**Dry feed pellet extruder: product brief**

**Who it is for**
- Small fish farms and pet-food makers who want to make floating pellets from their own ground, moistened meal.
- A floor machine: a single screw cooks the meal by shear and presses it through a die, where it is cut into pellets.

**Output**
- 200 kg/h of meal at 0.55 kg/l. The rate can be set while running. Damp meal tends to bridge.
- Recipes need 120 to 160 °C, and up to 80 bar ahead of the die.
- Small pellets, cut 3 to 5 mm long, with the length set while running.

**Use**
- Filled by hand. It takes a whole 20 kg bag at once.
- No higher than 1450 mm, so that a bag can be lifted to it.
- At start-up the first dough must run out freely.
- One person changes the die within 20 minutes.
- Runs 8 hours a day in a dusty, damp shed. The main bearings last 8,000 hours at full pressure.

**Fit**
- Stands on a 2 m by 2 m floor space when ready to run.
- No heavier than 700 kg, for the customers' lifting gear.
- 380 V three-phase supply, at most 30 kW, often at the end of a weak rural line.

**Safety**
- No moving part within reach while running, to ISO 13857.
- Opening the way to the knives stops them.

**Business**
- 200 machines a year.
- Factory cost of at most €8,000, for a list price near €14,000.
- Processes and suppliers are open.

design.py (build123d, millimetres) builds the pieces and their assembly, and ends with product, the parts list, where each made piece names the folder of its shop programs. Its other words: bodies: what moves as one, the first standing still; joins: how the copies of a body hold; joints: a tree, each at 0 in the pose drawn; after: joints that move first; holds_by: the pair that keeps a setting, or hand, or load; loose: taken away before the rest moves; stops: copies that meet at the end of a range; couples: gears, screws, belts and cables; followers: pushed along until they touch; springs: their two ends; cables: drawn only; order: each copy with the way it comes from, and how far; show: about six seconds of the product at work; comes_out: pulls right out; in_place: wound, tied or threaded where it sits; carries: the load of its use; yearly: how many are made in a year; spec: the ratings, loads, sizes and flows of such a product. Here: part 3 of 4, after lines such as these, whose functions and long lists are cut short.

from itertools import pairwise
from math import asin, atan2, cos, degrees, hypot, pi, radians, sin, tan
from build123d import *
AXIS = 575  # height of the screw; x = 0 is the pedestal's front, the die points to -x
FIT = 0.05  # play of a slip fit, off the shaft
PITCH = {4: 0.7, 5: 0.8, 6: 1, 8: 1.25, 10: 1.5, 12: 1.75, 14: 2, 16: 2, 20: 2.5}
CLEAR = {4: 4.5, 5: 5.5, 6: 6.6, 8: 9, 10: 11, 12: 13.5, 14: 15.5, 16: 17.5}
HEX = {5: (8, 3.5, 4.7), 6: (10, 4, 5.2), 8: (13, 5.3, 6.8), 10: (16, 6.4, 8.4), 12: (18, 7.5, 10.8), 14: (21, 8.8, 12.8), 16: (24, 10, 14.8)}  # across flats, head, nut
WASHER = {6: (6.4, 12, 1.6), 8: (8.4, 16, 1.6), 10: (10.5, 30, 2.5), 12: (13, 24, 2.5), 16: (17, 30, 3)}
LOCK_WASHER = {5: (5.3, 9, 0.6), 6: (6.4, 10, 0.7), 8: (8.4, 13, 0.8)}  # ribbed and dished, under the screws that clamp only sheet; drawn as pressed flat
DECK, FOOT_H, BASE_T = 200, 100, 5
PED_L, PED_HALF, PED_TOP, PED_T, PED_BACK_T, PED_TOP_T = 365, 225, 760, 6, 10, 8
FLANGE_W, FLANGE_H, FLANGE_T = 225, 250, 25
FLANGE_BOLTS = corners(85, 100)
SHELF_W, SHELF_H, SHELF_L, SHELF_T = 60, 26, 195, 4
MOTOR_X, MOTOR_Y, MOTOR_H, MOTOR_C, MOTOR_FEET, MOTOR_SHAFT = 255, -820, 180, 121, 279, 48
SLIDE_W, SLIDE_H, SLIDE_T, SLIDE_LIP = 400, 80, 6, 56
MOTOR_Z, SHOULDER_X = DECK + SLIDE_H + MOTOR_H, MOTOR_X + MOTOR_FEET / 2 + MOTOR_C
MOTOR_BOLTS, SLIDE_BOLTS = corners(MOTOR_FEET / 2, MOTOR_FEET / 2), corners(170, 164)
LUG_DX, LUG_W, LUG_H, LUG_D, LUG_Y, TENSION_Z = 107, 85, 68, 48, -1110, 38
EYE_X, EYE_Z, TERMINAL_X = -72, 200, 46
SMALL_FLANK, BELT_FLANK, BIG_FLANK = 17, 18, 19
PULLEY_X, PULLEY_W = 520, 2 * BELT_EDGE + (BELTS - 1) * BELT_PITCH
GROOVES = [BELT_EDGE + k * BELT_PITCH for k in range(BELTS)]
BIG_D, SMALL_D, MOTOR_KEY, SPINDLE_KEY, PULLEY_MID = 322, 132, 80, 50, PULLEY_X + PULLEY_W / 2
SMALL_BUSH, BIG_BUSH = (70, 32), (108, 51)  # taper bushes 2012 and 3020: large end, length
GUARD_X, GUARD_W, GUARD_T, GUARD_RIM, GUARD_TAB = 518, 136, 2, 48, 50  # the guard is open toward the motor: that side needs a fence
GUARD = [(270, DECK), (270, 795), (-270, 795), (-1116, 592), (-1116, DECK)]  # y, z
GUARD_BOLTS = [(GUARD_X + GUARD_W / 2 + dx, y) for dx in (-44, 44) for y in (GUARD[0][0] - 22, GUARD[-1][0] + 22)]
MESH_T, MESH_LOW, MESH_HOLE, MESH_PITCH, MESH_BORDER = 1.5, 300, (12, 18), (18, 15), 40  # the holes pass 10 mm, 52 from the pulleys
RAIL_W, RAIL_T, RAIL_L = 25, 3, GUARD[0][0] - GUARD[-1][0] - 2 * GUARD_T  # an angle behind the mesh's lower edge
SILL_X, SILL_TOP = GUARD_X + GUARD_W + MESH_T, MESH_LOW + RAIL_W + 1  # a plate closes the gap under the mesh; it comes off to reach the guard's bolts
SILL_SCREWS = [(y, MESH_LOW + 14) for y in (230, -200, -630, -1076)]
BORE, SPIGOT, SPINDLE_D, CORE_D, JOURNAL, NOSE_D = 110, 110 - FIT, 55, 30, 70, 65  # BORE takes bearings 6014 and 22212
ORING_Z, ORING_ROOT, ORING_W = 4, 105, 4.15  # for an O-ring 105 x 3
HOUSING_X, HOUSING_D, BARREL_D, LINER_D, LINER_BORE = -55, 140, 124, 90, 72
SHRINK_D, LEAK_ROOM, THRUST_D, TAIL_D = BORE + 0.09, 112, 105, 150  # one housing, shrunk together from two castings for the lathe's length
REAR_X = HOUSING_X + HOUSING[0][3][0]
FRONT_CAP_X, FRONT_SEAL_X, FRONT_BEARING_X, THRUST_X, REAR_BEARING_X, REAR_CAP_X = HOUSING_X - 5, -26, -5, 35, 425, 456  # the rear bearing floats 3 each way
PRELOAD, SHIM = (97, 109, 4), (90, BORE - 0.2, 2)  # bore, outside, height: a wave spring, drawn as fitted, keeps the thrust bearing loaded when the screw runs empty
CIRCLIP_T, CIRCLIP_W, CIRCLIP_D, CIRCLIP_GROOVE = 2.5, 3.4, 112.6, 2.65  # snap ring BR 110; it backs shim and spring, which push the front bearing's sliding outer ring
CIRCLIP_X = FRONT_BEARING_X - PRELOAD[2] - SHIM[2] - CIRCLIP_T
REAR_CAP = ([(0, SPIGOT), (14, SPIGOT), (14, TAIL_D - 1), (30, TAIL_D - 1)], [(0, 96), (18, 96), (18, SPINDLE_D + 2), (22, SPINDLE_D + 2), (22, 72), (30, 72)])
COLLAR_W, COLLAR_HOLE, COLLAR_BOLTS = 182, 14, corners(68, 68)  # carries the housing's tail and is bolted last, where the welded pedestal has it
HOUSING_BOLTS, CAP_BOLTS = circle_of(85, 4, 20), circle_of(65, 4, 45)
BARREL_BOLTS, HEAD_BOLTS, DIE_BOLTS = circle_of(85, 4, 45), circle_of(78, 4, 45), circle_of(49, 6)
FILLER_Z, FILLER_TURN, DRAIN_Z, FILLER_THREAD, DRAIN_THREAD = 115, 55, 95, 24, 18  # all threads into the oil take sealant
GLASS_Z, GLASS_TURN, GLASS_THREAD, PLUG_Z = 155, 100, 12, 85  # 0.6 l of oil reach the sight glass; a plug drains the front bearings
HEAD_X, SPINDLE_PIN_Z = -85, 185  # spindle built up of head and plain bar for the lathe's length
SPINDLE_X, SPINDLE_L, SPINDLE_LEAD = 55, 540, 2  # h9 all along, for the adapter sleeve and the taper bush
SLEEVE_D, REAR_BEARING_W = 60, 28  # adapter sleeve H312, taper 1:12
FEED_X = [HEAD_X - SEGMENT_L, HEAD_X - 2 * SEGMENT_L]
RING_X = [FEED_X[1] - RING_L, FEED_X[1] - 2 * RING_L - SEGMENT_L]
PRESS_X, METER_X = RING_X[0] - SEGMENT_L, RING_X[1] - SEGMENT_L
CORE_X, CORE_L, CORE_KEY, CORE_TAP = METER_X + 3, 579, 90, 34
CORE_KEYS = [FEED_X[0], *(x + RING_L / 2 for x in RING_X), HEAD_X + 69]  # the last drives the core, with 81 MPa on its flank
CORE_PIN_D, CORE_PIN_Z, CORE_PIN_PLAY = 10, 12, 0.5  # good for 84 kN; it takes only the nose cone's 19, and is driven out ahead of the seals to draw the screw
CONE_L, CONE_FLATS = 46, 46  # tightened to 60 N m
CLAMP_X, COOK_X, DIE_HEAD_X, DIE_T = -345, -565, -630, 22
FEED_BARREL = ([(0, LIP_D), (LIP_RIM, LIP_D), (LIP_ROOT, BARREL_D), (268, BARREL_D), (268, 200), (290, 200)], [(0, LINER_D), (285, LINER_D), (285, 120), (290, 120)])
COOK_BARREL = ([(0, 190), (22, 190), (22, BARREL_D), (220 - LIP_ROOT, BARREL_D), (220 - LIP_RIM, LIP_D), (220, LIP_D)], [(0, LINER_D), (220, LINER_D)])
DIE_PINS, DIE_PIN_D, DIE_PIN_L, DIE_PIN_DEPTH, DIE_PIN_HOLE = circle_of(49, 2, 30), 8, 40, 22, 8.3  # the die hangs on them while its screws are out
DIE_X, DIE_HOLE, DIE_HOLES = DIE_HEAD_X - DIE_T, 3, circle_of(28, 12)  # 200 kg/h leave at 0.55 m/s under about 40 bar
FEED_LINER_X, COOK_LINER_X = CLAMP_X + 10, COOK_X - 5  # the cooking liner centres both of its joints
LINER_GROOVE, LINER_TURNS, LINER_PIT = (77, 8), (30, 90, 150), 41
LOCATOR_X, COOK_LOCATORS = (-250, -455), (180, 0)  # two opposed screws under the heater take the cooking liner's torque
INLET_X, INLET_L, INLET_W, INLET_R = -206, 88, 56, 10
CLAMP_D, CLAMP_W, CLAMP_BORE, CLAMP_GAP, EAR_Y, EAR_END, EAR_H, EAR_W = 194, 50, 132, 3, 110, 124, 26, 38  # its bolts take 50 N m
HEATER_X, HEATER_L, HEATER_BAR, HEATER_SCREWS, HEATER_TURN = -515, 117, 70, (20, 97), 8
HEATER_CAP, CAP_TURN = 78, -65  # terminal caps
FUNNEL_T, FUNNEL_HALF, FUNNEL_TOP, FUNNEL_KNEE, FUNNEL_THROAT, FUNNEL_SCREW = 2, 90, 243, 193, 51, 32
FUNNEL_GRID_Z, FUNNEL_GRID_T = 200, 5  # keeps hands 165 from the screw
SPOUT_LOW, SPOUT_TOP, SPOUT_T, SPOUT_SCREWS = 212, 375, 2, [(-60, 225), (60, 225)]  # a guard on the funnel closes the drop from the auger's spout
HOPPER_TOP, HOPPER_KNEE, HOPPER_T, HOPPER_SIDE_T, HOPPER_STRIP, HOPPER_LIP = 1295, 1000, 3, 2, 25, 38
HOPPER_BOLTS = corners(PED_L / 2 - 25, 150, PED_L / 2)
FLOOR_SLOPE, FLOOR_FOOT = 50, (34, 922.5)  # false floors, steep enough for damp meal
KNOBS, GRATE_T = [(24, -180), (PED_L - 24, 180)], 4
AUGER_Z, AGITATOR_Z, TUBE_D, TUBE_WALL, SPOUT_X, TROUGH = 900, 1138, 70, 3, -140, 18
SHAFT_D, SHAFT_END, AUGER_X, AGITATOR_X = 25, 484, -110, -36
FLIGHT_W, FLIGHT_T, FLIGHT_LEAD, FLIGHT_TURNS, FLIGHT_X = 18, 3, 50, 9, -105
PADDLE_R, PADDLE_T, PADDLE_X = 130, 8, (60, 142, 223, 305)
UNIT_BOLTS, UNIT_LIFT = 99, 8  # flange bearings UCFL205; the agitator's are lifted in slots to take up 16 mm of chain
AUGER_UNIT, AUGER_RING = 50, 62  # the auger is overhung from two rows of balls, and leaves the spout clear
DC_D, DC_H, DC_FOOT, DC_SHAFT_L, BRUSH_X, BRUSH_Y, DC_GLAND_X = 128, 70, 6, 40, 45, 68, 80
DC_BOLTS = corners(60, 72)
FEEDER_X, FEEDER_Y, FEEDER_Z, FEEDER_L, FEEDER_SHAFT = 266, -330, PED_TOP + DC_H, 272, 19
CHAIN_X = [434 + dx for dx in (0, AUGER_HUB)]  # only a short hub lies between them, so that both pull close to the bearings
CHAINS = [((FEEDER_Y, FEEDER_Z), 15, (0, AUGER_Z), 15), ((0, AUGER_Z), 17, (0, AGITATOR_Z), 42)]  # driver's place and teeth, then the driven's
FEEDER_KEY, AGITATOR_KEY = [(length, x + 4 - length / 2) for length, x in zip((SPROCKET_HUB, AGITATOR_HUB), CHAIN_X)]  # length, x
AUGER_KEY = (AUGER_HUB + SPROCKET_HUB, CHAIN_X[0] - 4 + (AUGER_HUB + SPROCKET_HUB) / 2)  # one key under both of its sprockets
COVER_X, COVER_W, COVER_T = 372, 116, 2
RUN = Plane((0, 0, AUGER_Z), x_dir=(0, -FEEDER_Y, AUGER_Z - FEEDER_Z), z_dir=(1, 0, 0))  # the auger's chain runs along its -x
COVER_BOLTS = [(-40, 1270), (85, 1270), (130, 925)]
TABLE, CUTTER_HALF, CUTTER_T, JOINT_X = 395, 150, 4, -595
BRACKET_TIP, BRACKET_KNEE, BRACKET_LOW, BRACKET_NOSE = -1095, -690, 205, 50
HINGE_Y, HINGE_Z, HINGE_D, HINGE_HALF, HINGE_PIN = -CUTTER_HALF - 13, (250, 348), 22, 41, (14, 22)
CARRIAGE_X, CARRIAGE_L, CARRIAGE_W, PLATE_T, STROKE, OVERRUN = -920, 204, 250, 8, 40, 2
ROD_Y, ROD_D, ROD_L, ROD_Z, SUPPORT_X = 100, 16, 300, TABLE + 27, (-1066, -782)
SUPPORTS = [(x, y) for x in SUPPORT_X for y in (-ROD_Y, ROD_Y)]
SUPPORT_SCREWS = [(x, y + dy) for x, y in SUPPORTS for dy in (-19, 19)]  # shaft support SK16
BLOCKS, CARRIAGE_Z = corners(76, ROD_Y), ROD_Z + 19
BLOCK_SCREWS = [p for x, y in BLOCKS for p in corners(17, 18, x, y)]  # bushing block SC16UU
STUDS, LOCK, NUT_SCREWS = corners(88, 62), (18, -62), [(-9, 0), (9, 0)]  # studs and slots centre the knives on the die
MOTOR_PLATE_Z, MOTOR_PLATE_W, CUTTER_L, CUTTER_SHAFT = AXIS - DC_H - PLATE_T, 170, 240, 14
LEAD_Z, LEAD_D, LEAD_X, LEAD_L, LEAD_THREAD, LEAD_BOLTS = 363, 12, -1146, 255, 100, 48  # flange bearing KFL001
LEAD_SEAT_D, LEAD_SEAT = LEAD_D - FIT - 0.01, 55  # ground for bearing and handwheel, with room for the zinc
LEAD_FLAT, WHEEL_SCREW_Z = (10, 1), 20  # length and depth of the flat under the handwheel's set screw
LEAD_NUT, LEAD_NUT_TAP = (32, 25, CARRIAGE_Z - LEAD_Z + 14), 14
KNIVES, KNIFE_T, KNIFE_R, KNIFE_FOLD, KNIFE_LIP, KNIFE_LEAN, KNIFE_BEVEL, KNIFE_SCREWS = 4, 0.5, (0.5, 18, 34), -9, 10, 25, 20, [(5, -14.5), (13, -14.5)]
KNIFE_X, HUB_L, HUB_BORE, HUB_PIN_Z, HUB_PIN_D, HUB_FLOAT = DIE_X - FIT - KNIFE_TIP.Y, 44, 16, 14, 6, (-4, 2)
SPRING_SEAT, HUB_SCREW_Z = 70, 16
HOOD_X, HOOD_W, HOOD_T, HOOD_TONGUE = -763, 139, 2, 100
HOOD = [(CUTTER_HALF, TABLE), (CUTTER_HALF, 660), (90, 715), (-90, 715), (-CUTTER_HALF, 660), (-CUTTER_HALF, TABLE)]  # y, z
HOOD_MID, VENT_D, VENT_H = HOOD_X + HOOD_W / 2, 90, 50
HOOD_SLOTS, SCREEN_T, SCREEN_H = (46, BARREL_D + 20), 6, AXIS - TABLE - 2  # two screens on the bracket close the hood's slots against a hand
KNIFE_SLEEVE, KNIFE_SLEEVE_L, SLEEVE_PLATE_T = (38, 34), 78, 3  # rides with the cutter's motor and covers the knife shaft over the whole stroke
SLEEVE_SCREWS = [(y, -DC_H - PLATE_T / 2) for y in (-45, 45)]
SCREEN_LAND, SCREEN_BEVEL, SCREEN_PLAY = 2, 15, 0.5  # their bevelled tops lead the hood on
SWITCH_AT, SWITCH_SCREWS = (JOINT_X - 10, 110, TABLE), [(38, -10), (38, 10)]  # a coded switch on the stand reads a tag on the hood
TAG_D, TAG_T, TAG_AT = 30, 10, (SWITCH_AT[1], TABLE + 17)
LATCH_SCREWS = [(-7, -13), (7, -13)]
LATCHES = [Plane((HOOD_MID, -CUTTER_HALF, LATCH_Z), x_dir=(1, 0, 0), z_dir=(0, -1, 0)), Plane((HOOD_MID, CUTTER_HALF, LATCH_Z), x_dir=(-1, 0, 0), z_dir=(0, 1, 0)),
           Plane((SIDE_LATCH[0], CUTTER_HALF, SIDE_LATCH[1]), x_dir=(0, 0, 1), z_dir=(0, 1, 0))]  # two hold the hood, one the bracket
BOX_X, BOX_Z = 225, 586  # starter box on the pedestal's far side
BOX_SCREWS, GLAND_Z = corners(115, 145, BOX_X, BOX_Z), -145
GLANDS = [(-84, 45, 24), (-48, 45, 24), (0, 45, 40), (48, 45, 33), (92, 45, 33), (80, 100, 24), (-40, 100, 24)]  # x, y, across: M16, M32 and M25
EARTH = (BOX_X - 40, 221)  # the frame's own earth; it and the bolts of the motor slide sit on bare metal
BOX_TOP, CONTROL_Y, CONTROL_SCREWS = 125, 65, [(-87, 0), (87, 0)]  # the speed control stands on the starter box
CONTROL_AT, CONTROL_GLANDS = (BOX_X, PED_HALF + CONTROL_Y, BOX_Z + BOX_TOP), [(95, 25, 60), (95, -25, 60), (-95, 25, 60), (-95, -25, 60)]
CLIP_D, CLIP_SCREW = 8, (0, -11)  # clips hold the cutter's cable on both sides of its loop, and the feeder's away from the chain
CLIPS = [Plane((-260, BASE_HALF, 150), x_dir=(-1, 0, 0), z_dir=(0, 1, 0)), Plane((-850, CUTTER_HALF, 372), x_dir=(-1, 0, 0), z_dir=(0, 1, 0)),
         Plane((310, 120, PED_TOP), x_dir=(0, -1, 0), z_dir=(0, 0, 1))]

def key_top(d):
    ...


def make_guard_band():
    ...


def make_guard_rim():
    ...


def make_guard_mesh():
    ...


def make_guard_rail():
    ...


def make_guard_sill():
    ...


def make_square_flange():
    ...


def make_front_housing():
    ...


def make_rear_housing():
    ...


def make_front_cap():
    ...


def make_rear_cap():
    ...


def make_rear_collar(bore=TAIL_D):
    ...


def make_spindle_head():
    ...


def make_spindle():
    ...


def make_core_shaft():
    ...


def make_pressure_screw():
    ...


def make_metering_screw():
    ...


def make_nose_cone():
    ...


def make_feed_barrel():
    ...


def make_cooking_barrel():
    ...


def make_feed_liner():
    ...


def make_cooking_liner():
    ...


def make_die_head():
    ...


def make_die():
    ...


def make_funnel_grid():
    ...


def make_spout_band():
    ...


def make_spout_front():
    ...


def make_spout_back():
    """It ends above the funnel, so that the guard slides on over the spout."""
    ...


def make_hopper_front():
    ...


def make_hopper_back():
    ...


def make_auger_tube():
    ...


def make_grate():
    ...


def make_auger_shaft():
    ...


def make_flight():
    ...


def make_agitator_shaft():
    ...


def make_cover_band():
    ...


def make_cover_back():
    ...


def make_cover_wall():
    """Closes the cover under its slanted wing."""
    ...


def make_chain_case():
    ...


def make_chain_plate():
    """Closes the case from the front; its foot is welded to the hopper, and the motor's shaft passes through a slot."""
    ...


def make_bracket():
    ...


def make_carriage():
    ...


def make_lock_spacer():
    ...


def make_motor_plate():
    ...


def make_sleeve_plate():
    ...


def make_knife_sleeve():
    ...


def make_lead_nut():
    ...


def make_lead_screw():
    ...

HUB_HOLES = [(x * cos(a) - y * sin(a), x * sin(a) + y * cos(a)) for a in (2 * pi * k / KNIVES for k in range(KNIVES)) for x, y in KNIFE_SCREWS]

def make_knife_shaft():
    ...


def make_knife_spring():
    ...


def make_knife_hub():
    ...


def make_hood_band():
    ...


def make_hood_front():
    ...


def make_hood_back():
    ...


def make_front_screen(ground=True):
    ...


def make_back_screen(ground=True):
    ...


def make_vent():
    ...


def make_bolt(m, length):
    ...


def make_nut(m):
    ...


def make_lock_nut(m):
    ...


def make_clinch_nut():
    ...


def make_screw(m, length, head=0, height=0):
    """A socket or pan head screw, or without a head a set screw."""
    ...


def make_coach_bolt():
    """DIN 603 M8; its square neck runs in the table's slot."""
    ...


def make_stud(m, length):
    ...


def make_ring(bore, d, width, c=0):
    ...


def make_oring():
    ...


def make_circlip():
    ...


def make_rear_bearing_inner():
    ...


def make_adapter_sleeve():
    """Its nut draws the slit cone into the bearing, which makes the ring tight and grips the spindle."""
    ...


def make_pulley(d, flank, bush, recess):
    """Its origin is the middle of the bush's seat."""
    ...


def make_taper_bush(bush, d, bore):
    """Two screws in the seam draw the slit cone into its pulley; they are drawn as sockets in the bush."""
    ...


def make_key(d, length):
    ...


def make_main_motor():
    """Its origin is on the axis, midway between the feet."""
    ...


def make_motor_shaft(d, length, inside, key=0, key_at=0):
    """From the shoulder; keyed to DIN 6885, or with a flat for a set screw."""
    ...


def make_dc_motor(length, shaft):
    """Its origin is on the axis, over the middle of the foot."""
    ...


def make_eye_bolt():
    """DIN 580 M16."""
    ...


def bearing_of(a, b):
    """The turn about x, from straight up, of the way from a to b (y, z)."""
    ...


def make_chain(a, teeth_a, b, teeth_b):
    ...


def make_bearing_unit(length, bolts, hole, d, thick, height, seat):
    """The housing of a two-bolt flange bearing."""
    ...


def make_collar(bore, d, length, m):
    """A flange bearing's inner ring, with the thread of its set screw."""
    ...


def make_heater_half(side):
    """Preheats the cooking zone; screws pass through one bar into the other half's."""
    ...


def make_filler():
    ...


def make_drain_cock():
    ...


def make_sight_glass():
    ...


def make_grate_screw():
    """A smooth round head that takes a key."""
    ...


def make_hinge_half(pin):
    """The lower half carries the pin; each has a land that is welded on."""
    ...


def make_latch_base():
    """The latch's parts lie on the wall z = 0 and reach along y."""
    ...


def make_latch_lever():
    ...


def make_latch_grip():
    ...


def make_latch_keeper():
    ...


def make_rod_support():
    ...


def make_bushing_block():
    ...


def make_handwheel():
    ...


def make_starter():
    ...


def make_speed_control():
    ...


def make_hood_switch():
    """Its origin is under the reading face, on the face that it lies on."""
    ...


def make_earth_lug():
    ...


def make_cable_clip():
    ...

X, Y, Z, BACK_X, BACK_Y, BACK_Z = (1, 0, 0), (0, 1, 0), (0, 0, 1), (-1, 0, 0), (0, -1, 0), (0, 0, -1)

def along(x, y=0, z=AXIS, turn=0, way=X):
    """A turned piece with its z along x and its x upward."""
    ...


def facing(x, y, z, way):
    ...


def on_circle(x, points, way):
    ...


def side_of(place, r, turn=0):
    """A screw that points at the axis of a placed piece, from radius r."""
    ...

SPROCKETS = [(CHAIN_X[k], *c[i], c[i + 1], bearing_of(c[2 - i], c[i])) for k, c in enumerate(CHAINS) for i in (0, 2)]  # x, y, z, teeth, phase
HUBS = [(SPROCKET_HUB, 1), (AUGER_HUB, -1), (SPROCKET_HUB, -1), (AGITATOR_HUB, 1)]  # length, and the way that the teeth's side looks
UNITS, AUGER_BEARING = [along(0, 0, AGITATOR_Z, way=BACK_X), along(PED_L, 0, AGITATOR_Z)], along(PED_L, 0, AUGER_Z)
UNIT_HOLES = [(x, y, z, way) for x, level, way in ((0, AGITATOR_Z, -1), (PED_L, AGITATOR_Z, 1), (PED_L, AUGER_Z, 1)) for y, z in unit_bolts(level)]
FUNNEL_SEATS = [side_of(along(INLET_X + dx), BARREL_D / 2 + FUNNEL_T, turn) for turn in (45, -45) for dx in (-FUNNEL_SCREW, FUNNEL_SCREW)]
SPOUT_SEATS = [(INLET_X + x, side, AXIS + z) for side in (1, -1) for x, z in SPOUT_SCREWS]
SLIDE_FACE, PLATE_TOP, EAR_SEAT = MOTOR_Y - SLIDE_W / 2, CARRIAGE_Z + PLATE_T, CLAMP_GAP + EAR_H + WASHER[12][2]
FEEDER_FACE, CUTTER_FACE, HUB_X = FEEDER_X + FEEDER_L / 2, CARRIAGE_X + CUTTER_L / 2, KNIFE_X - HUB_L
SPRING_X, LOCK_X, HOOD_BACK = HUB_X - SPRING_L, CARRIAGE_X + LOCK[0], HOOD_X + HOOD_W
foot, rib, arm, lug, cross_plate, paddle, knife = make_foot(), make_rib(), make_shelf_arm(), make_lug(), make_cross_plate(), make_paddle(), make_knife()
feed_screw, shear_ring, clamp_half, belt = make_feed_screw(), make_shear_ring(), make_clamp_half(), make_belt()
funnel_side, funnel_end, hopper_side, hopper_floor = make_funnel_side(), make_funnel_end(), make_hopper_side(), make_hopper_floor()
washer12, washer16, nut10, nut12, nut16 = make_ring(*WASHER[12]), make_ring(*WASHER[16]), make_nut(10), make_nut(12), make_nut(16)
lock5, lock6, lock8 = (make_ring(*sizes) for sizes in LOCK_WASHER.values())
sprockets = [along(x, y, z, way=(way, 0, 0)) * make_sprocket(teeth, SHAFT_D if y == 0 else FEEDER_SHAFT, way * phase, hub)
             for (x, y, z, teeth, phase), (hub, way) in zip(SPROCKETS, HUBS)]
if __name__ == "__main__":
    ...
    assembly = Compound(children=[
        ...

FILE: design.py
        *[Pos(MOTOR_X + x, MOTOR_Y + y, DECK + SLIDE_T) * make_bolt(12, 30) for x, y in SLIDE_BOLTS],  # Slide bolt
        *[facing(MOTOR_X + x, MOTOR_Y + y, DECK - BASE_T, BACK_Z) * washer12 for x, y in SLIDE_BOLTS],  # Slide washer
        *[facing(MOTOR_X + x, MOTOR_Y + y, DECK - BASE_T - WASHER[12][2], BACK_Z) * nut12 for x, y in SLIDE_BOLTS],  # Slide nut
        *[facing(MOTOR_X + dx, LUG_Y - WASHER[16][2], DECK + TENSION_Z, BACK_Y) * make_bolt(16, 160) for dx in (-LUG_DX, LUG_DX)],  # Tension screw
        *[facing(MOTOR_X + dx, LUG_Y, DECK + TENSION_Z, BACK_Y) * washer16 for dx in (-LUG_DX, LUG_DX)],  # Tension washer
        *[facing(MOTOR_X + dx, y, DECK + TENSION_Z, way) * nut16 for y, way in ((SLIDE_FACE, BACK_Y), (SLIDE_FACE + SLIDE_T, Y)) for dx in (-LUG_DX, LUG_DX)],  # Tension nut
        Pos(MOTOR_X, MOTOR_Y, MOTOR_Z) * make_main_motor(),  # Main motor-1

        along(SHOULDER_X, MOTOR_Y, MOTOR_Z) * make_motor_shaft(MOTOR_SHAFT, 110, 60, MOTOR_KEY, PULLEY_MID - SHOULDER_X),  # Main motor shaft-1
        Pos(MOTOR_X + EYE_X, MOTOR_Y, MOTOR_Z + EYE_Z) * Rot(0, 0, -35) * make_eye_bolt(),  # Eye bolt-1
        *[facing(MOTOR_X + x, MOTOR_Y + y, DECK + SLIDE_H - SLIDE_T, BACK_Z) * make_bolt(12, 45) for x, y in MOTOR_BOLTS],  # Motor bolt
        *[Pos(MOTOR_X + x, MOTOR_Y + y, DECK + SLIDE_H + 22) * nut12 for x, y in MOTOR_BOLTS],  # Motor nut

        along(PULLEY_MID, MOTOR_Y, MOTOR_Z) * make_pulley(SMALL_D, SMALL_FLANK, SMALL_BUSH, 78),  # Motor pulley-1
        along(PULLEY_MID) * make_pulley(BIG_D, BIG_FLANK, BIG_BUSH, 268),  # Screw pulley-1
        along(PULLEY_MID, MOTOR_Y, MOTOR_Z) * make_taper_bush(SMALL_BUSH, MOTOR_SHAFT, MOTOR_SHAFT),  # Motor bush-1
        along(PULLEY_MID) * make_taper_bush(BIG_BUSH, SPINDLE_D, SPINDLE_D - FIT),  # Screw bush-1
        along(PULLEY_MID, MOTOR_Y, MOTOR_Z) * make_key(MOTOR_SHAFT, MOTOR_KEY),  # Motor key-1
        along(PULLEY_MID) * make_key(SPINDLE_D, SPINDLE_KEY),  # Spindle key-1
        *[along(PULLEY_X + z, turn=bearing_of((0, AXIS), (MOTOR_Y, MOTOR_Z))) * belt for z in GROOVES],  # Belt
        Pos(GUARD_X, 0, 0) * make_guard_band(),  # Guard band-1
        Pos(GUARD_X, 0, 0) * make_guard_rim(),  # Guard rim-1
        Plane.YZ.offset(GUARD_X + GUARD_W).location * make_guard_mesh(),  # Guard mesh-1
        Plane((GUARD_X + GUARD_W, GUARD[-1][0] + GUARD_T, MESH_LOW), x_dir=BACK_X, z_dir=Y).location * make_guard_rail(),  # Guard rail-1
        *[Pos(x, y, DECK + GUARD_T) * make_ring(*WASHER[8]) for x, y in GUARD_BOLTS],  # Guard washer
        *[Pos(x, y, DECK + GUARD_T + WASHER[8][2]) * make_bolt(8, 20) for x, y in GUARD_BOLTS],  # Guard bolt
        *[facing(x, y, DECK - BASE_T, BACK_Z) * make_lock_nut(8) for x, y in GUARD_BOLTS],  # Guard nut
        Pos(SILL_X, 0, 0) * make_guard_sill(),  # Guard sill-1
        *[facing(GUARD_X + GUARD_W - RAIL_T, y, z, BACK_X) * make_clinch_nut() for y, z in SILL_SCREWS],  # Sill nut
        *[facing(SILL_X + GUARD_T, y, z, X) * lock6 for y, z in SILL_SCREWS],  # Sill lock washer
        *[facing(SILL_X + GUARD_T + LOCK_WASHER[6][2], y, z, X) * make_bolt(6, 12) for y, z in SILL_SCREWS],  # Sill bolt

        along(-FLANGE_T) * make_square_flange(),  # Square flange-1
        *[facing(-FLANGE_T, y, AXIS + z, BACK_X) * make_bolt(16, 50) for y, z in FLANGE_BOLTS],  # Flange bolt
        *[facing(PED_T, y, AXIS + z, X) * nut16 for y, z in FLANGE_BOLTS],  # Flange nut
        along(HOUSING_X) * make_front_housing(),  # Front housing-1
        *[place * make_bolt(10, 50) for place in on_circle(0, HOUSING_BOLTS, X)],  # Housing bolt
        along(REAR_X) * make_rear_housing(),  # Rear housing-1
        along(FRONT_CAP_X) * make_front_cap(),  # Front cap-1
        along(REAR_CAP_X) * make_rear_cap(),  # Rear cap-1
        *[place * make_bolt(8, 30) for place in on_circle(REAR_CAP_X + REAR_CAP[0][-1][0], CAP_BOLTS, X)],  # Cap bolt
        along(REAR_CAP_X + ORING_Z + ORING_W / 2) * make_oring(),  # O-ring-1
        along(PED_L) * make_rear_collar(),  # Rear collar-1
        *[place * make_ring(*WASHER[10]) for place in on_circle(PED_L + PED_BACK_T, COLLAR_BOLTS, X)],  # Collar washer
        *[place * make_bolt(10, 25) for place in on_circle(PED_L + PED_BACK_T + WASHER[10][2], COLLAR_BOLTS, X)],  # Collar bolt
        along(HOUSING_X) * make_ring(NOSE_D, 85, 8, 0.8),  # Meal seal-1
        along(FRONT_SEAL_X) * make_ring(NOSE_D, BORE, 10, 0.8),  # Front seal-1
        along(REAR_CAP_X + 22) * make_ring(SPINDLE_D, 72, 8, 0.8),  # Rear seal-1
        side_of(along(HOUSING_X + GLASS_Z), HOUSING_D / 2, GLASS_TURN) * make_sight_glass(),  # Sight glass-1
        facing(HOUSING_X + PLUG_Z, 0, AXIS - HOUSING_D / 2, BACK_Z) * make_bolt(12, 16),  # Drain plug-1
        side_of(along(REAR_X + FILLER_Z), 82.5, FILLER_TURN) * make_filler(),  # Oil filler-1

        facing(REAR_X + DRAIN_Z, 0, AXIS - 82.5, BACK_Z) * make_drain_cock(),  # Drain cock-1
        along(CIRCLIP_X) * make_circlip(),  # Circlip-1
        along(CIRCLIP_X + CIRCLIP_T) * make_ring(*SHIM),  # Preload shim-1
        along(FRONT_BEARING_X - PRELOAD[2]) * make_ring(*PRELOAD),  # Preload spring-1
        along(FRONT_BEARING_X) * make_ring(JOURNAL, 88, 20, 1),  # Front bearing inner-1
        along(FRONT_BEARING_X) * make_ring(88, BORE, 20, 1),  # Front bearing outer-1
        along(THRUST_X) * make_ring(JOURNAL, THRUST_D, 13.5, 1),  # Thrust shaft washer-1
        along(THRUST_X + 13.5) * make_ring(JOURNAL + 2, THRUST_D, 13.5, 1),  # Thrust housing washer-1
        along(REAR_BEARING_X) * make_adapter_sleeve(),  # Adapter sleeve-1
        along(REAR_BEARING_X) * make_rear_bearing_inner(),  # Rear bearing inner-1
        along(REAR_BEARING_X) * make_ring(84, BORE, REAR_BEARING_W, 1),  # Rear bearing outer-1
        along(HEAD_X) * make_spindle_head(),  # Spindle head-1
        along(SPINDLE_X) * make_spindle(),  # Spindle-1
        facing(HEAD_X + SPINDLE_PIN_Z, -30, AXIS, Y) * make_ring(0, 16, 60, 1.6),  # Spindle pin-1
        facing(HEAD_X + CORE_PIN_Z, -30, AXIS, Y) * make_ring(5, CORE_PIN_D, 60, 0.8),  # Core pin-1

        along(CORE_X) * make_core_shaft(),  # Core shaft-1
        *[along(x) * make_key(CORE_D, CORE_KEY) for x in CORE_KEYS],  # Core key
        *[along(x) * feed_screw for x in FEED_X],  # Feed screw
        along(PRESS_X) * make_pressure_screw(),  # Pressure screw-1
        along(METER_X) * make_metering_screw(),  # Metering screw-1
        *[along(x) * shear_ring for x in RING_X],  # Shear ring
        along(METER_X - CONE_L) * make_nose_cone(),  # Nose cone-1
        along(CLAMP_X) * make_feed_barrel(),  # Feed barrel-1
        along(FEED_LINER_X) * make_feed_liner(),  # Feed liner-1
        *[place * make_bolt(14, 70) for place in on_circle(CLAMP_X + FEED_BARREL[0][-2][0], BARREL_BOLTS, BACK_X)],  # Barrel bolt
        facing(LOCATOR_X[0], 0, AXIS - LINER_PIT - 45, BACK_Z) * make_bolt(10, 45),  # Liner bolt-1
        facing(LOCATOR_X[0], 0, AXIS - BARREL_D / 2, BACK_Z) * nut10,  # Liner nut-1
        along(COOK_X) * make_cooking_barrel(),  # Cooking barrel-1
        along(COOK_LINER_X) * make_cooking_liner(),  # Cooking liner-1
        *[side_of(along(LOCATOR_X[1]), LINER_PIT + 20, turn) * make_screw(10, 20) for turn in COOK_LOCATORS],  # Liner screw
        *[along(CLAMP_X, turn=turn) * clamp_half for turn in (0, 180)],  # Clamp half
        *[facing(CLAMP_X, y, AXIS + side * (CLAMP_GAP + EAR_H), (0, 0, side)) * washer12 for side in (-1, 1) for y in (-EAR_Y, EAR_Y)],  # Clamp washer
        facing(CLAMP_X, -EAR_Y, AXIS + EAR_SEAT, Z) * make_bolt(12, 80),  # Short clamp bolt-1
        facing(CLAMP_X, EAR_Y, AXIS - EAR_SEAT, BACK_Z) * make_bolt(12, 100),  # Long clamp bolt-1
        *[facing(CLAMP_X, side * EAR_Y, AXIS + side * EAR_SEAT, (0, 0, side)) * nut12 for side in (-1, 1)],  # Clamp nut
        along(HEATER_X, turn=HEATER_TURN) * make_heater_half(1),  # Upper heater-1
        along(HEATER_X, turn=HEATER_TURN + 180) * make_heater_half(-1),  # Lower heater-1
        *[side_of(along(HEATER_X + z, turn=HEATER_TURN + turn) * Pos(0, HEATER_BAR), 8) * make_screw(4, 16, 7, 4) for turn in (0, 180) for z in HEATER_SCREWS],  # Heater screw
        along(DIE_HEAD_X) * make_die_head(),  # Die head-1
        *[place * make_bolt(12, 40) for place in on_circle(COOK_X + COOK_BARREL[0][1][0], HEAD_BOLTS, X)],  # Head bolt
        along(DIE_X) * make_die(),  # Die-1
        *[place * make_ring(0, DIE_PIN_D, DIE_PIN_L, 0.8) for place in on_circle(DIE_HEAD_X - DIE_PIN_L / 2, DIE_PINS, X)],  # Die pin
        *[place * make_screw(10, 30, 16, 10) for place in on_circle(DIE_X + 11, DIE_BOLTS, BACK_X)],  # Die screw
        *[Pos(INLET_X, 0, AXIS) * Rot(0, 0, turn) * funnel_side for turn in (0, 180)],  # Funnel side
        *[Pos(INLET_X, 0, AXIS) * Rot(0, 0, turn) * funnel_end for turn in (0, 180)],  # Funnel end
        Pos(INLET_X, 0, AXIS + FUNNEL_GRID_Z) * make_funnel_grid(),  # Funnel grid-1
        *[place * lock5 for place in FUNNEL_SEATS],  # Funnel lock washer
        *[place * Pos(0, 0, LOCK_WASHER[5][2]) * make_screw(5, 10, 9.5, 3.7) for place in FUNNEL_SEATS],  # Funnel screw
        Pos(INLET_X, 0, AXIS) * make_spout_band(),  # Spout band-1
        Pos(INLET_X - FUNNEL_HALF - SPOUT_T, 0, AXIS) * make_spout_front(),  # Spout front-1
        Pos(INLET_X + FUNNEL_HALF, 0, AXIS) * make_spout_back(),  # Spout back-1
        *[facing(x, side * (FUNNEL_HALF - FUNNEL_T), z, (0, -side, 0)) * make_clinch_nut() for x, side, z in SPOUT_SEATS],  # Spout nut
        *[facing(x, side * (FUNNEL_HALF + SPOUT_T), z, (0, side, 0)) * lock6 for x, side, z in SPOUT_SEATS],  # Spout lock washer
        *[facing(x, side * (FUNNEL_HALF + SPOUT_T + LOCK_WASHER[6][2]), z, (0, side, 0)) * make_bolt(6, 10) for x, side, z in SPOUT_SEATS],  # Spout bolt

        Pos(0, 0, 0) * make_hopper_front(),  # Hopper front-1
        Pos(PED_L, 0, 0) * Rot(0, 0, 180) * make_hopper_back(),  # Hopper back-1
        *[Pos(PED_L / 2, 0, 0) * Rot(0, 0, turn) * hopper_side for turn in (0, 180)],  # Hopper side
        *[Pos(PED_L / 2, 0, 0) * Rot(0, 0, turn) * Pos(0, *FLOOR_FOOT) * Rot(FLOOR_SLOPE, 0, 0) * hopper_floor for turn in (0, 180)],  # Hopper floor
        along(SPOUT_X, 0, AUGER_Z) * make_auger_tube(),  # Auger tube-1
        *[Pos(x, y, PED_TOP + HOPPER_T) * lock8 for x, y in HOPPER_BOLTS],  # Hopper lock washer
        *[Pos(x, y, PED_TOP + HOPPER_T + LOCK_WASHER[8][2]) * make_bolt(8, 12) for x, y in HOPPER_BOLTS],  # Hopper bolt
        Pos(0, 0, HOPPER_TOP) * make_grate(),  # Grate-1
        *[Pos(x, y, HOPPER_TOP + GRATE_T) * make_grate_screw() for x, y in KNOBS],  # Grate screw
        *[facing(x, y, HOPPER_TOP - HOPPER_T, BACK_Z) * make_clinch_nut() for x, y in KNOBS],  # Grate nut
        along(AUGER_X, 0, AUGER_Z) * make_auger_shaft(),  # Auger shaft-1
        along(FLIGHT_X, 0, AUGER_Z) * make_flight(),  # Flight-1
        along(AGITATOR_X, 0, AGITATOR_Z) * make_agitator_shaft(),  # Agitator shaft-1
        *[along(x, 0, AGITATOR_Z, 90 * k) * paddle for k, x in enumerate(PADDLE_X)],  # Paddle
        *[place * make_bearing_unit(130, UNIT_BOLTS, 16, 68, 13, 27, 38) for place in UNITS],  # Flange bearing
        *[place * make_collar(SHAFT_D, 38, 36, 6) for place in UNITS],  # Flange bearing ring
        AUGER_BEARING * make_bearing_unit(130, UNIT_BOLTS, 16, 68, 13, AUGER_UNIT, 38),  # Auger bearing-1
        AUGER_BEARING * make_collar(SHAFT_D, 38, AUGER_RING, 6),  # Auger bearing ring-1
        *[side_of(place * Pos(0, 0, z - 4), (SHAFT_D - FIT) / 2 + 6) * make_screw(6, 6) for place, z in zip([*UNITS, AUGER_BEARING], (36, 36, AUGER_RING))],  # Ring screw
        *[facing(x - way * HOPPER_T, y, z, (-way, 0, 0)) * make_bolt(14, 35) for x, y, z, way in UNIT_HOLES],  # Bearing bolt
        *[facing(x + way * 13, y, z, (way, 0, 0)) * make_nut(14) for x, y, z, way in UNIT_HOLES],  # Bearing nut
        Pos(FEEDER_X, FEEDER_Y, FEEDER_Z) * make_dc_motor(FEEDER_L, FEEDER_SHAFT),  # Feeder motor-1
        along(FEEDER_FACE, FEEDER_Y, FEEDER_Z) * make_motor_shaft(FEEDER_SHAFT, DC_SHAFT_L, 30, FEEDER_KEY[0], FEEDER_KEY[1] - FEEDER_FACE),  # Feeder motor shaft-1

        *[Pos(FEEDER_X + x, FEEDER_Y + y, PED_TOP + DC_FOOT) * make_bolt(6, 20) for x, y in DC_BOLTS],  # Feeder bolt
        *[facing(FEEDER_X + x, FEEDER_Y + y, PED_TOP - SHELF_T, BACK_Z) * make_ring(*WASHER[6]) for x, y in DC_BOLTS],  # Feeder washer
        *[facing(FEEDER_X + x, FEEDER_Y + y, PED_TOP - SHELF_T - WASHER[6][2], BACK_Z) * make_lock_nut(6) for x, y in DC_BOLTS],  # Feeder nut
        sprockets[0],  # Motor sprocket-1
        sprockets[1],  # Auger sprocket-1
        sprockets[2],  # Auger pinion-1
        sprockets[3],  # Agitator sprocket-1
        along(FEEDER_KEY[1], FEEDER_Y, FEEDER_Z) * make_key(FEEDER_SHAFT, FEEDER_KEY[0]),  # Feeder key-1
        along(AUGER_KEY[1], 0, AUGER_Z) * make_key(SHAFT_D, AUGER_KEY[0]),  # Auger key-1
        along(AGITATOR_KEY[1], 0, AGITATOR_Z) * make_key(SHAFT_D, AGITATOR_KEY[0]),  # Agitator key-1
        *[side_of(along(x - 11 * way, y, z), key_top(SHAFT_D if y == 0 else FEEDER_SHAFT) + 8) * make_screw(6, 8) for (x, y, z, _, _), (_, way) in zip(SPROCKETS, HUBS)],  # Sprocket screw
        along(CHAIN_X[0], *CHAINS[0][0], bearing_of(*CHAINS[0][::2])) * make_chain(*CHAINS[0]),  # Auger chain-1
        along(CHAIN_X[1], *CHAINS[1][0], bearing_of(*CHAINS[1][::2])) * make_chain(*CHAINS[1]),  # Agitator chain-1
        Pos(COVER_X, 0, 0) * make_cover_band(),  # Cover band-1
        Pos(COVER_X + COVER_W, 0, 0) * make_cover_back(),  # Cover back-1
        RUN.location * make_cover_wall(),  # Cover wall-1
        RUN.location * make_chain_case(),  # Chain case-1
        RUN.location * make_chain_plate(),  # Chain plate-1
        *[facing(PED_L + COVER_T, y, z, X) * lock6 for y, z in COVER_BOLTS],  # Cover lock washer
        *[facing(PED_L + COVER_T + LOCK_WASHER[6][2], y, z, X) * make_bolt(6, 10) for y, z in COVER_BOLTS],  # Cover bolt
        *[facing(PED_L - HOPPER_T, y, z, BACK_X) * make_clinch_nut() for y, z in COVER_BOLTS],  # Cover nut

        Pos(0, 0, 0) * make_bracket(),  # Bracket-1
        Plane((HOOD_X + SCREEN_PLAY + SCREEN_T, 0, TABLE), x_dir=BACK_Y, z_dir=BACK_X).location * make_front_screen(),  # Front screen-1
        Plane((HOOD_BACK - SCREEN_PLAY - SCREEN_T, 0, TABLE), x_dir=Y, z_dir=X).location * make_back_screen(),  # Back screen-1
        *[Pos(JOINT_X, HINGE_Y, z) * make_hinge_half(True) for z in HINGE_Z],  # Hinge pin
        *[Pos(JOINT_X, HINGE_Y, z) * make_hinge_half(False) for z in HINGE_Z],  # Hinge socket
        *[wall.location * make_latch_base() for wall in LATCHES],  # Latch base
        *[wall.location * make_latch_lever() for wall in LATCHES],  # Latch lever
        *[wall.location * make_latch_grip() for wall in LATCHES],  # Latch grip
        *[wall.location * Pos(x, y, 2) * make_screw(4, 6, 7.6, 2.2) for wall in LATCHES for x, y in LATCH_SCREWS],  # Latch screw
        *[wall.location * make_latch_keeper() for wall in LATCHES],  # Latch keeper
        *[Pos(x, y, TABLE) * make_rod_support() for x, y in SUPPORTS],  # Rod support
        *[Pos(x, y, TABLE + 8) * make_screw(5, 20, 8.5, 5) for x, y in SUPPORT_SCREWS],  # Support screw
        *[facing(x, y, TABLE - CUTTER_T, BACK_Z) * make_lock_nut(5) for x, y in SUPPORT_SCREWS],  # Support nut
        *[facing(x, y - 8, TABLE + 39.5, BACK_Y) * make_screw(4, 16, 7, 4) for x, y in SUPPORTS],  # Pinch screw
        *[along(SUPPORT_X[0] - 8, y, ROD_Z) * make_ring(0, ROD_D, ROD_L, 1) for y in (-ROD_Y, ROD_Y)],  # Guide rod
        *[Pos(CARRIAGE_X + x, y, ROD_Z) * make_bushing_block() for x, y in BLOCKS],  # Bushing block
        Pos(CARRIAGE_X, 0, CARRIAGE_Z) * make_carriage(),  # Carriage-1
        *[Pos(CARRIAGE_X + x, y, PLATE_TOP) * make_screw(5, 16, 9.5, 2.75) for x, y in BLOCK_SCREWS],  # Block screw
        Pos(CARRIAGE_X, 0, CARRIAGE_Z) * make_lead_nut(),  # Lead nut-1
        *[Pos(CARRIAGE_X + x, y, PLATE_TOP) * make_screw(6, 20, 10, 6) for x, y in NUT_SCREWS],  # Lead nut screw

        Pos(LOCK_X, LOCK[1], TABLE - CUTTER_T) * Rot(180, 0, 0) * make_coach_bolt(),  # Lock screw-1
        facing(LOCK_X, LOCK[1], CARRIAGE_Z, BACK_Z) * make_lock_spacer(),  # Lock spacer-1
        Pos(LOCK_X, LOCK[1], PLATE_TOP) * make_nut(8),  # Lock nut-1
        along(LEAD_X, 0, LEAD_Z) * make_lead_screw(),  # Lead screw-1
        along(BRACKET_TIP, 0, LEAD_Z, way=BACK_X) * make_bearing_unit(63, LEAD_BOLTS, 7, 38, 6, 12, 20),  # Lead bearing-1
        along(BRACKET_TIP, 0, LEAD_Z, way=BACK_X) * make_collar(LEAD_D, 20, 18, 4),  # Lead bearing ring-1
        side_of(along(BRACKET_TIP - 15, 0, LEAD_Z), LEAD_SEAT_D / 2 + 4) * make_screw(4, 4),  # Lead ring screw-1
        *[facing(BRACKET_TIP - 6, side * LEAD_BOLTS / 2, LEAD_Z, BACK_X) * make_bolt(6, 20) for side in (-1, 1)],  # Lead bearing bolt
        *[facing(BRACKET_TIP + CUTTER_T, side * LEAD_BOLTS / 2, LEAD_Z, X) * make_lock_nut(6) for side in (-1, 1)],  # Lead bearing nut
        along(LEAD_X, 0, LEAD_Z) * make_handwheel(),  # Handwheel-1
        side_of(along(LEAD_X + WHEEL_SCREW_Z, 0, LEAD_Z), LEAD_D / 2 - LEAD_FLAT[1] + 8) * make_screw(5, 8),  # Handwheel screw-1
        *[Pos(CARRIAGE_X + x, y, CARRIAGE_Z + 78) * make_stud(10, 90) for x, y in STUDS],  # Stud
        *[Pos(CARRIAGE_X + x, y, z) * nut10 for z in (PLATE_TOP, MOTOR_PLATE_Z - HEX[10][2], MOTOR_PLATE_Z + PLATE_T, CARRIAGE_Z - HEX[10][2]) for x, y in STUDS],  # Stud nut
        Pos(CARRIAGE_X, 0, MOTOR_PLATE_Z) * make_motor_plate(),  # Motor plate-1
        Pos(CARRIAGE_X, 0, AXIS) * make_dc_motor(CUTTER_L, CUTTER_SHAFT),  # Cutter motor-1
        along(CUTTER_FACE) * make_motor_shaft(CUTTER_SHAFT, DC_SHAFT_L, 30),  # Cutter motor shaft-1
        *[Pos(CARRIAGE_X + x, y, AXIS - DC_H + DC_FOOT) * make_bolt(6, 12) for x, y in DC_BOLTS],  # Cutter bolt
        Pos(CUTTER_FACE, 0, AXIS) * make_sleeve_plate(),  # Sleeve plate-1
        along(CUTTER_FACE + SLEEVE_PLATE_T) * make_knife_sleeve(),  # Knife sleeve-1
        *[facing(CUTTER_FACE + SLEEVE_PLATE_T, y, AXIS + z, X) * make_screw(4, 8, 7.6, 2.2) for y, z in SLEEVE_SCREWS],  # Sleeve screw
        along(SPRING_X - SPRING_SEAT) * make_knife_shaft(),  # Knife shaft-1
        along(SPRING_X) * make_knife_spring(),  # Knife spring-1
        along(HUB_X) * make_knife_hub(),  # Knife hub-1
        Pos(HUB_X + HUB_PIN_Z, 0, AXIS - 14) * make_ring(0, HUB_PIN_D, 28, 0.6),  # Hub pin-1
        side_of(along(SPRING_X - SPRING_SEAT + HUB_SCREW_Z), CUTTER_SHAFT / 2 + 7) * make_screw(6, 8),  # Hub screw-1
        *[along(KNIFE_X, turn=360 * k / KNIVES) * knife for k in range(KNIVES)],  # Knife
        *[place * make_screw(4, 8, 7.6, 2.2) for place in on_circle(KNIFE_X + KNIFE_T, HUB_HOLES, X)],  # Knife screw
        Pos(HOOD_X, 0, 0) * make_hood_band(),  # Hood band-1
        Pos(HOOD_X - HOOD_T, 0, 0) * make_hood_front(),  # Hood front-1
        Pos(HOOD_BACK, 0, 0) * make_hood_back(),  # Hood back-1
        Pos(HOOD_MID, 0, HOOD[2][1]) * make_vent(),  # Vent-1
        facing(HOOD_BACK + HOOD_T, *TAG_AT, X) * make_ring(CLEAR[5], TAG_D, TAG_T, 1),  # Hood tag-1
        facing(HOOD_BACK + HOOD_T + TAG_T, *TAG_AT, X) * make_screw(5, 20, 9.5, 2.75),  # Tag screw-1
        facing(HOOD_BACK, *TAG_AT, BACK_X) * make_lock_nut(5),  # Tag nut-1
        Pos(BOX_X, PED_HALF, BOX_Z) * make_starter(),  # Starter box-1
        *[facing(x, PED_HALF + 3, z, Y) * lock6 for x, z in BOX_SCREWS],  # Box lock washer
        *[facing(x, PED_HALF + 3 + LOCK_WASHER[6][2], z, Y) * make_bolt(6, 10) for x, z in BOX_SCREWS],  # Box bolt
        Pos(EARTH[0], PED_HALF, EARTH[1]) * make_earth_lug(),  # Earth lug-1
        facing(EARTH[0], PED_HALF + 2, EARTH[1], Y) * lock6,  # Earth lock washer-1
        facing(EARTH[0], PED_HALF + 2 + LOCK_WASHER[6][2], EARTH[1], Y) * make_bolt(6, 10),  # Earth bolt-1
        Pos(SWITCH_AT) * make_hood_switch(),  # Hood switch-1
        *[Pos(SWITCH_AT) * Pos(x, y, 30) * make_screw(4, 35, 7, 4) for x, y in SWITCH_SCREWS],  # Switch screw
        Pos(CONTROL_AT) * make_speed_control(),  # Speed control-1
        *[Pos(CONTROL_AT) * Pos(x, y, 2) * lock5 for x, y in CONTROL_SCREWS],  # Control lock washer
        *[Pos(CONTROL_AT) * Pos(x, y, 2 + LOCK_WASHER[5][2]) * make_screw(5, 10, 9.5, 3.7) for x, y in CONTROL_SCREWS],  # Control screw
        *[wall.location * make_cable_clip() for wall in CLIPS],  # Cable clip
        *[wall.location * Pos(*CLIP_SCREW, 2) * make_screw(4, 6, 7.6, 2.2) for wall in CLIPS],  # Clip screw
    ])


GREY, TEAL, STEEL, ZINC, BLACK, IRON_GREY = "#dcdad7 paint", "#2a9d92 paint", "steel", "zinc steel", "#101012 paint", "#45474d paint"
S235, ALLOY, SHEET = "mild steel S235", "alloy steel 42CrMo4", "steel DC01"


def made(material, finish, *names, **more):
    return {name: {"folder": name.lower().replace(" ", "_"), "material": material, "finish": finish, **more} for name in names}


def bought(what, finish, material, *names, **more):
    return {name: {"bought": what, "finish": finish, "material": material, **more} for name in names}


def thread(d, start, end, male=False):
    return {"male": male, "d": d, "pitch": PITCH[d], "from": list(start), "to": list(end)}


def n(name, *numbers):
    """Copies of a piece: so many, or those from one number to another."""
    return [f"{name}-{k}" for k in range(numbers[0] if numbers[1:] else 1, numbers[-1] + 1)]


def put(copies, way=Z, travel=60, **more):
    return {"put": [copies] if isinstance(copies, str) else copies, "from": way, "travel": travel, **more}


def each(copies, way=Z, travel=60, **more):
    return [put(copy, way, travel, **more) for copy in copies]


def led(copies, first, *outs):
    """Copies that come in by two moves: from the open, each by its own way, then straight to their place."""
    return [{"put": [copy], "path": [first, out]} for copy, out in zip(copies, outs)]


def joined(kind, base, *copies):
    return [[copy, base, kind] for copy in copies]


def pairs(kind, first, second):
    return [[a, b, kind] for a, b in zip(first, second)]


def outward(turn):
    """The way from the screw's axis, turned from straight up."""
    return 0, -sin(radians(turn)), cos(radians(turn))


def cable(d, *points):
    """Each point is a place and a direction, on the frame unless it names its body."""
    return {"d": d, "finish": "black rubber", "through": [["frame", *p][-3:] for p in points]}


def starter_gland(k):
    return (BOX_X + GLANDS[k][0], PED_HALF + GLANDS[k][1], BOX_Z + GLAND_Z), BACK_Z


def control_gland(k):
    x, y, z = CONTROL_GLANDS[k]
    return tuple(Vector(CONTROL_AT) + (x, y, z)), X if x > 0 else BACK_X


def heater_cable(gland, turn, z):
    cap = Vector(HEATER_X + HEATER_L / 2, 0, AXIS) + Vector(outward(turn)) * HEATER_CAP
    return cable(7, starter_gland(gland), ((40, PED_HALF + 30, 410), (-1, 0, 1)), ((-60, PED_HALF - 20, z), (-1, -1, 0)), ((CLAMP_X, EAR_END + 16, z), BACK_X),
                 (tuple(cap), outward(turn + 180)))


def clipped(wall):
    return tuple(wall.from_local_coords((0, 0, CLIP_D / 2 + 1))), tuple(wall.x_dir)


def hinge(name, on, at, axis=X, **more):
    return {"name": name, "type": "hinge", "on": on, "moves": name, "at": at, "axis": axis, **more}

FASTENERS = {  # set screws, and all threads without a lock nut or lock washer but the grate's and the settings, take thread-locker; those on the hot barrel, anti-seize
    "ISO4017 M6x10": ["Cover bolt", "Box bolt", "Earth bolt", "Spout bolt"], "ISO4017 M6x12": ["Cutter bolt", "Sill bolt"], "ISO4017 M6x20": ["Feeder bolt", "Lead bearing bolt"],
    "ISO4017 M8x12": ["Hopper bolt"], "ISO4017 M8x20": ["Guard bolt"], "ISO4017 M8x30": ["Cap bolt"], "ISO4017 M10x25": ["Collar bolt"], "ISO4017 M10x45": ["Liner bolt"],
    "ISO4017 M10x50": ["Housing bolt"], "ISO4017 M12x16": ["Drain plug"],
    "ISO4017 M12x30": ["Slide bolt"], "ISO4017 M12x40": ["Head bolt"], "ISO4017 M12x45": ["Motor bolt"], "ISO4017 M12x80": ["Short clamp bolt"],
    "ISO4017 M12x100": ["Long clamp bolt"], "ISO4017 M14x35": ["Bearing bolt"], "ISO4017 M14x70": ["Barrel bolt"], "ISO4017 M16x50": ["Flange bolt"],
    "ISO4017 M16x160": ["Tension screw"], "ISO4032 M8": ["Lock nut"], "ISO4032 M10": ["Stud nut", "Liner nut"], "ISO4032 M12": ["Slide nut", "Motor nut", "Clamp nut"],
    "ISO4032 M14": ["Bearing nut"], "ISO4032 M16": ["Tension nut", "Flange nut"], "CLINCH M6": ["Grate nut", "Cover nut", "Spout nut", "Sill nut"],
    "ISO7040 M5": ["Support nut", "Tag nut"], "ISO7040 M6": ["Feeder nut", "Lead bearing nut"], "ISO7040 M8": ["Guard nut"],
    "ISO7089 M6": ["Feeder washer"], "ISO7089 M8": ["Guard washer"], "ISO7089 M12": ["Slide washer", "Clamp washer"], "ISO7089 M16": ["Tension washer"],
    "ROD M10x90": ["Stud"], "ISO2338 16x60": ["Spindle pin"], "ISO2338 8x40": ["Die pin"], "ISO2338 6x28": ["Hub pin"], "ORING 105x3": ["O-ring"],
    "ISO4762 M4x16": ["Pinch screw", "Heater screw"], "ISO4762 M4x35": ["Switch screw"], "ISO4762 M5x20": ["Support screw"], "ISO4762 M6x20": ["Lead nut screw"],
    "ISO4762 M10x30": ["Die screw"], "ISO7380 M4x6": ["Latch screw", "Clip screw"], "ISO7380 M4x8": ["Knife screw", "Sleeve screw"], "ISO7380 M5x20": ["Tag screw"],
    "ISO7380 M5x16": ["Block screw"], "ISO7045 M5x10": ["Funnel screw", "Control screw"], "ISO4026 M4x4": ["Lead ring screw"], "ISO4026 M5x8": ["Handwheel screw"],
    "ISO4026 M6x6": ["Ring screw"], "ISO4026 M6x8": ["Sprocket screw", "Hub screw"], "ISO4026 M10x20": ["Liner screw"]}
MAIN_MOTOR = "three-phase motor IEC 180ML B3, 380 V 18.5 kW 1470 rpm"
FEEDER_MOTOR, CUTTER_MOTOR = "DC gear motor 220 V 400 W 100 rpm", "DC motor 220 V 400 W 3000 rpm"
LATCH, HINGE = "adjustable over-centre latch 110 mm", "weld-on lift-off hinge 22 x 82, 14 mm pin"
AUGER_BEARING_UNIT = "rigid flange bearing unit, two rows of sealed balls, bore 25, 50 long"
REAR_BEARING = "spherical roller bearing 22212 EK, 60 x 110 x 28, on adapter sleeve H312"
SPROCKET_NAMES = ["Motor sprocket", "Auger sprocket", "Auger pinion", "Agitator sprocket"]
LATCH_NAMES = ["near latch", "far latch", "bracket latch"]
NEAR, FAR, FORE, AFT = (0, -330, 0), (0, 330, 0), (-120, 0, 0), (120, 0, 0)
TILTED, BACK_TILTED = outward(HEATER_TURN), outward(HEATER_TURN + 180)
HOOD_PIECES = ["Hood band-1", "Hood front-1", "Hood back-1", "Vent-1"]

product = {
    "name": "Dry feed pellet extruder, 70 mm screw",
    "yearly": 200,
    "pieces": {
        **made(S235, GREY, "Base", "Long skirt", "Rib", "Foot", "Pedestal", "Pedestal back", "Pedestal top", "Shelf arm", "Lug", "Stand", "Cross plate",
               "Motor slide", "Square flange", "Rear collar", "Bracket", "Carriage", "Motor plate"),
        **made(SHEET, TEAL, "Guard band", "Guard rim", "Funnel side", "Funnel end", "Hopper front", "Hopper back", "Hopper side", "Hopper floor", "Cover band", "Cover back",
               "Cover wall", "Chain case", "Chain plate", "Hood band", "Hood front", "Hood back", "Guard sill", "Spout band", "Spout front", "Spout back"),
        **made(SHEET, "#1d5a4c paint", "Guard mesh"), **made(S235, "#1d5a4c paint", "Guard rail"),
        **made(S235, TEAL, "Auger tube", "Vent", "Grate", "Funnel grid", "Front screen", "Back screen", "Knife sleeve", "Sleeve plate"),
        **made("cast iron", GREY, "Front housing", "Rear housing"),
        **made("steel C45", GREY, "Front cap", "Rear cap", "Die head"),
        **made("cast steel", GREY, "Feed barrel", "Cooking barrel", "Clamp half"),  # these and the die head in a paint for 200 C
        **made(ALLOY, STEEL, "Spindle head", "Spindle", "Feed screw", "Pressure screw", "Metering screw", "Shear ring", "Feed liner", "Cooking liner", "Die"),
        **made(ALLOY, STEEL, "Core shaft", threads=[thread(16, (0, 0, 0), (0, 0, CORE_TAP))]),
        **made(ALLOY, STEEL, "Nose cone", threads=[thread(16, (0, 0, CONE_L + 5), (0, 0, CONE_L + 30), True)]),
        **made("stainless steel 304", "stainless steel", "Auger shaft", "Flight", "Agitator shaft", "Paddle", "Knife hub"),
        **made("stainless steel 420", "stainless steel", "Knife shaft"), **made("stainless steel 304", "stainless steel", "Knife spring"),
        **made("spring steel", STEEL, "Knife"), **made("free-cutting steel 11SMnPb30", "blackened steel", "Lock spacer"),
        **made(S235, ZINC, "Lead screw", threads=[thread(LEAD_D, (0, 0, LEAD_L - LEAD_THREAD), (0, 0, LEAD_L), True)]),
        **made("brass C360", "brass", "Lead nut", threads=[thread(LEAD_D, *[(side * LEAD_NUT[0] / 2, 0, LEAD_Z - CARRIAGE_Z) for side in (-1, 1)])]),
        **{name: {"bought": what} for what, names in FASTENERS.items() for name in names},
        **bought(MAIN_MOTOR, IRON_GREY, "cast iron", "Main motor", grams=165000, threads=[thread(16, (EYE_X, 0, EYE_Z), (EYE_X, 0, EYE_Z - 30))]),
        **bought(MAIN_MOTOR, STEEL, "steel", "Main motor shaft"),
        **bought("eye bolt DIN 580 M16", ZINC, "steel", "Eye bolt", threads=[thread(16, (0, 0, 0), (0, 0, -27), True)]),
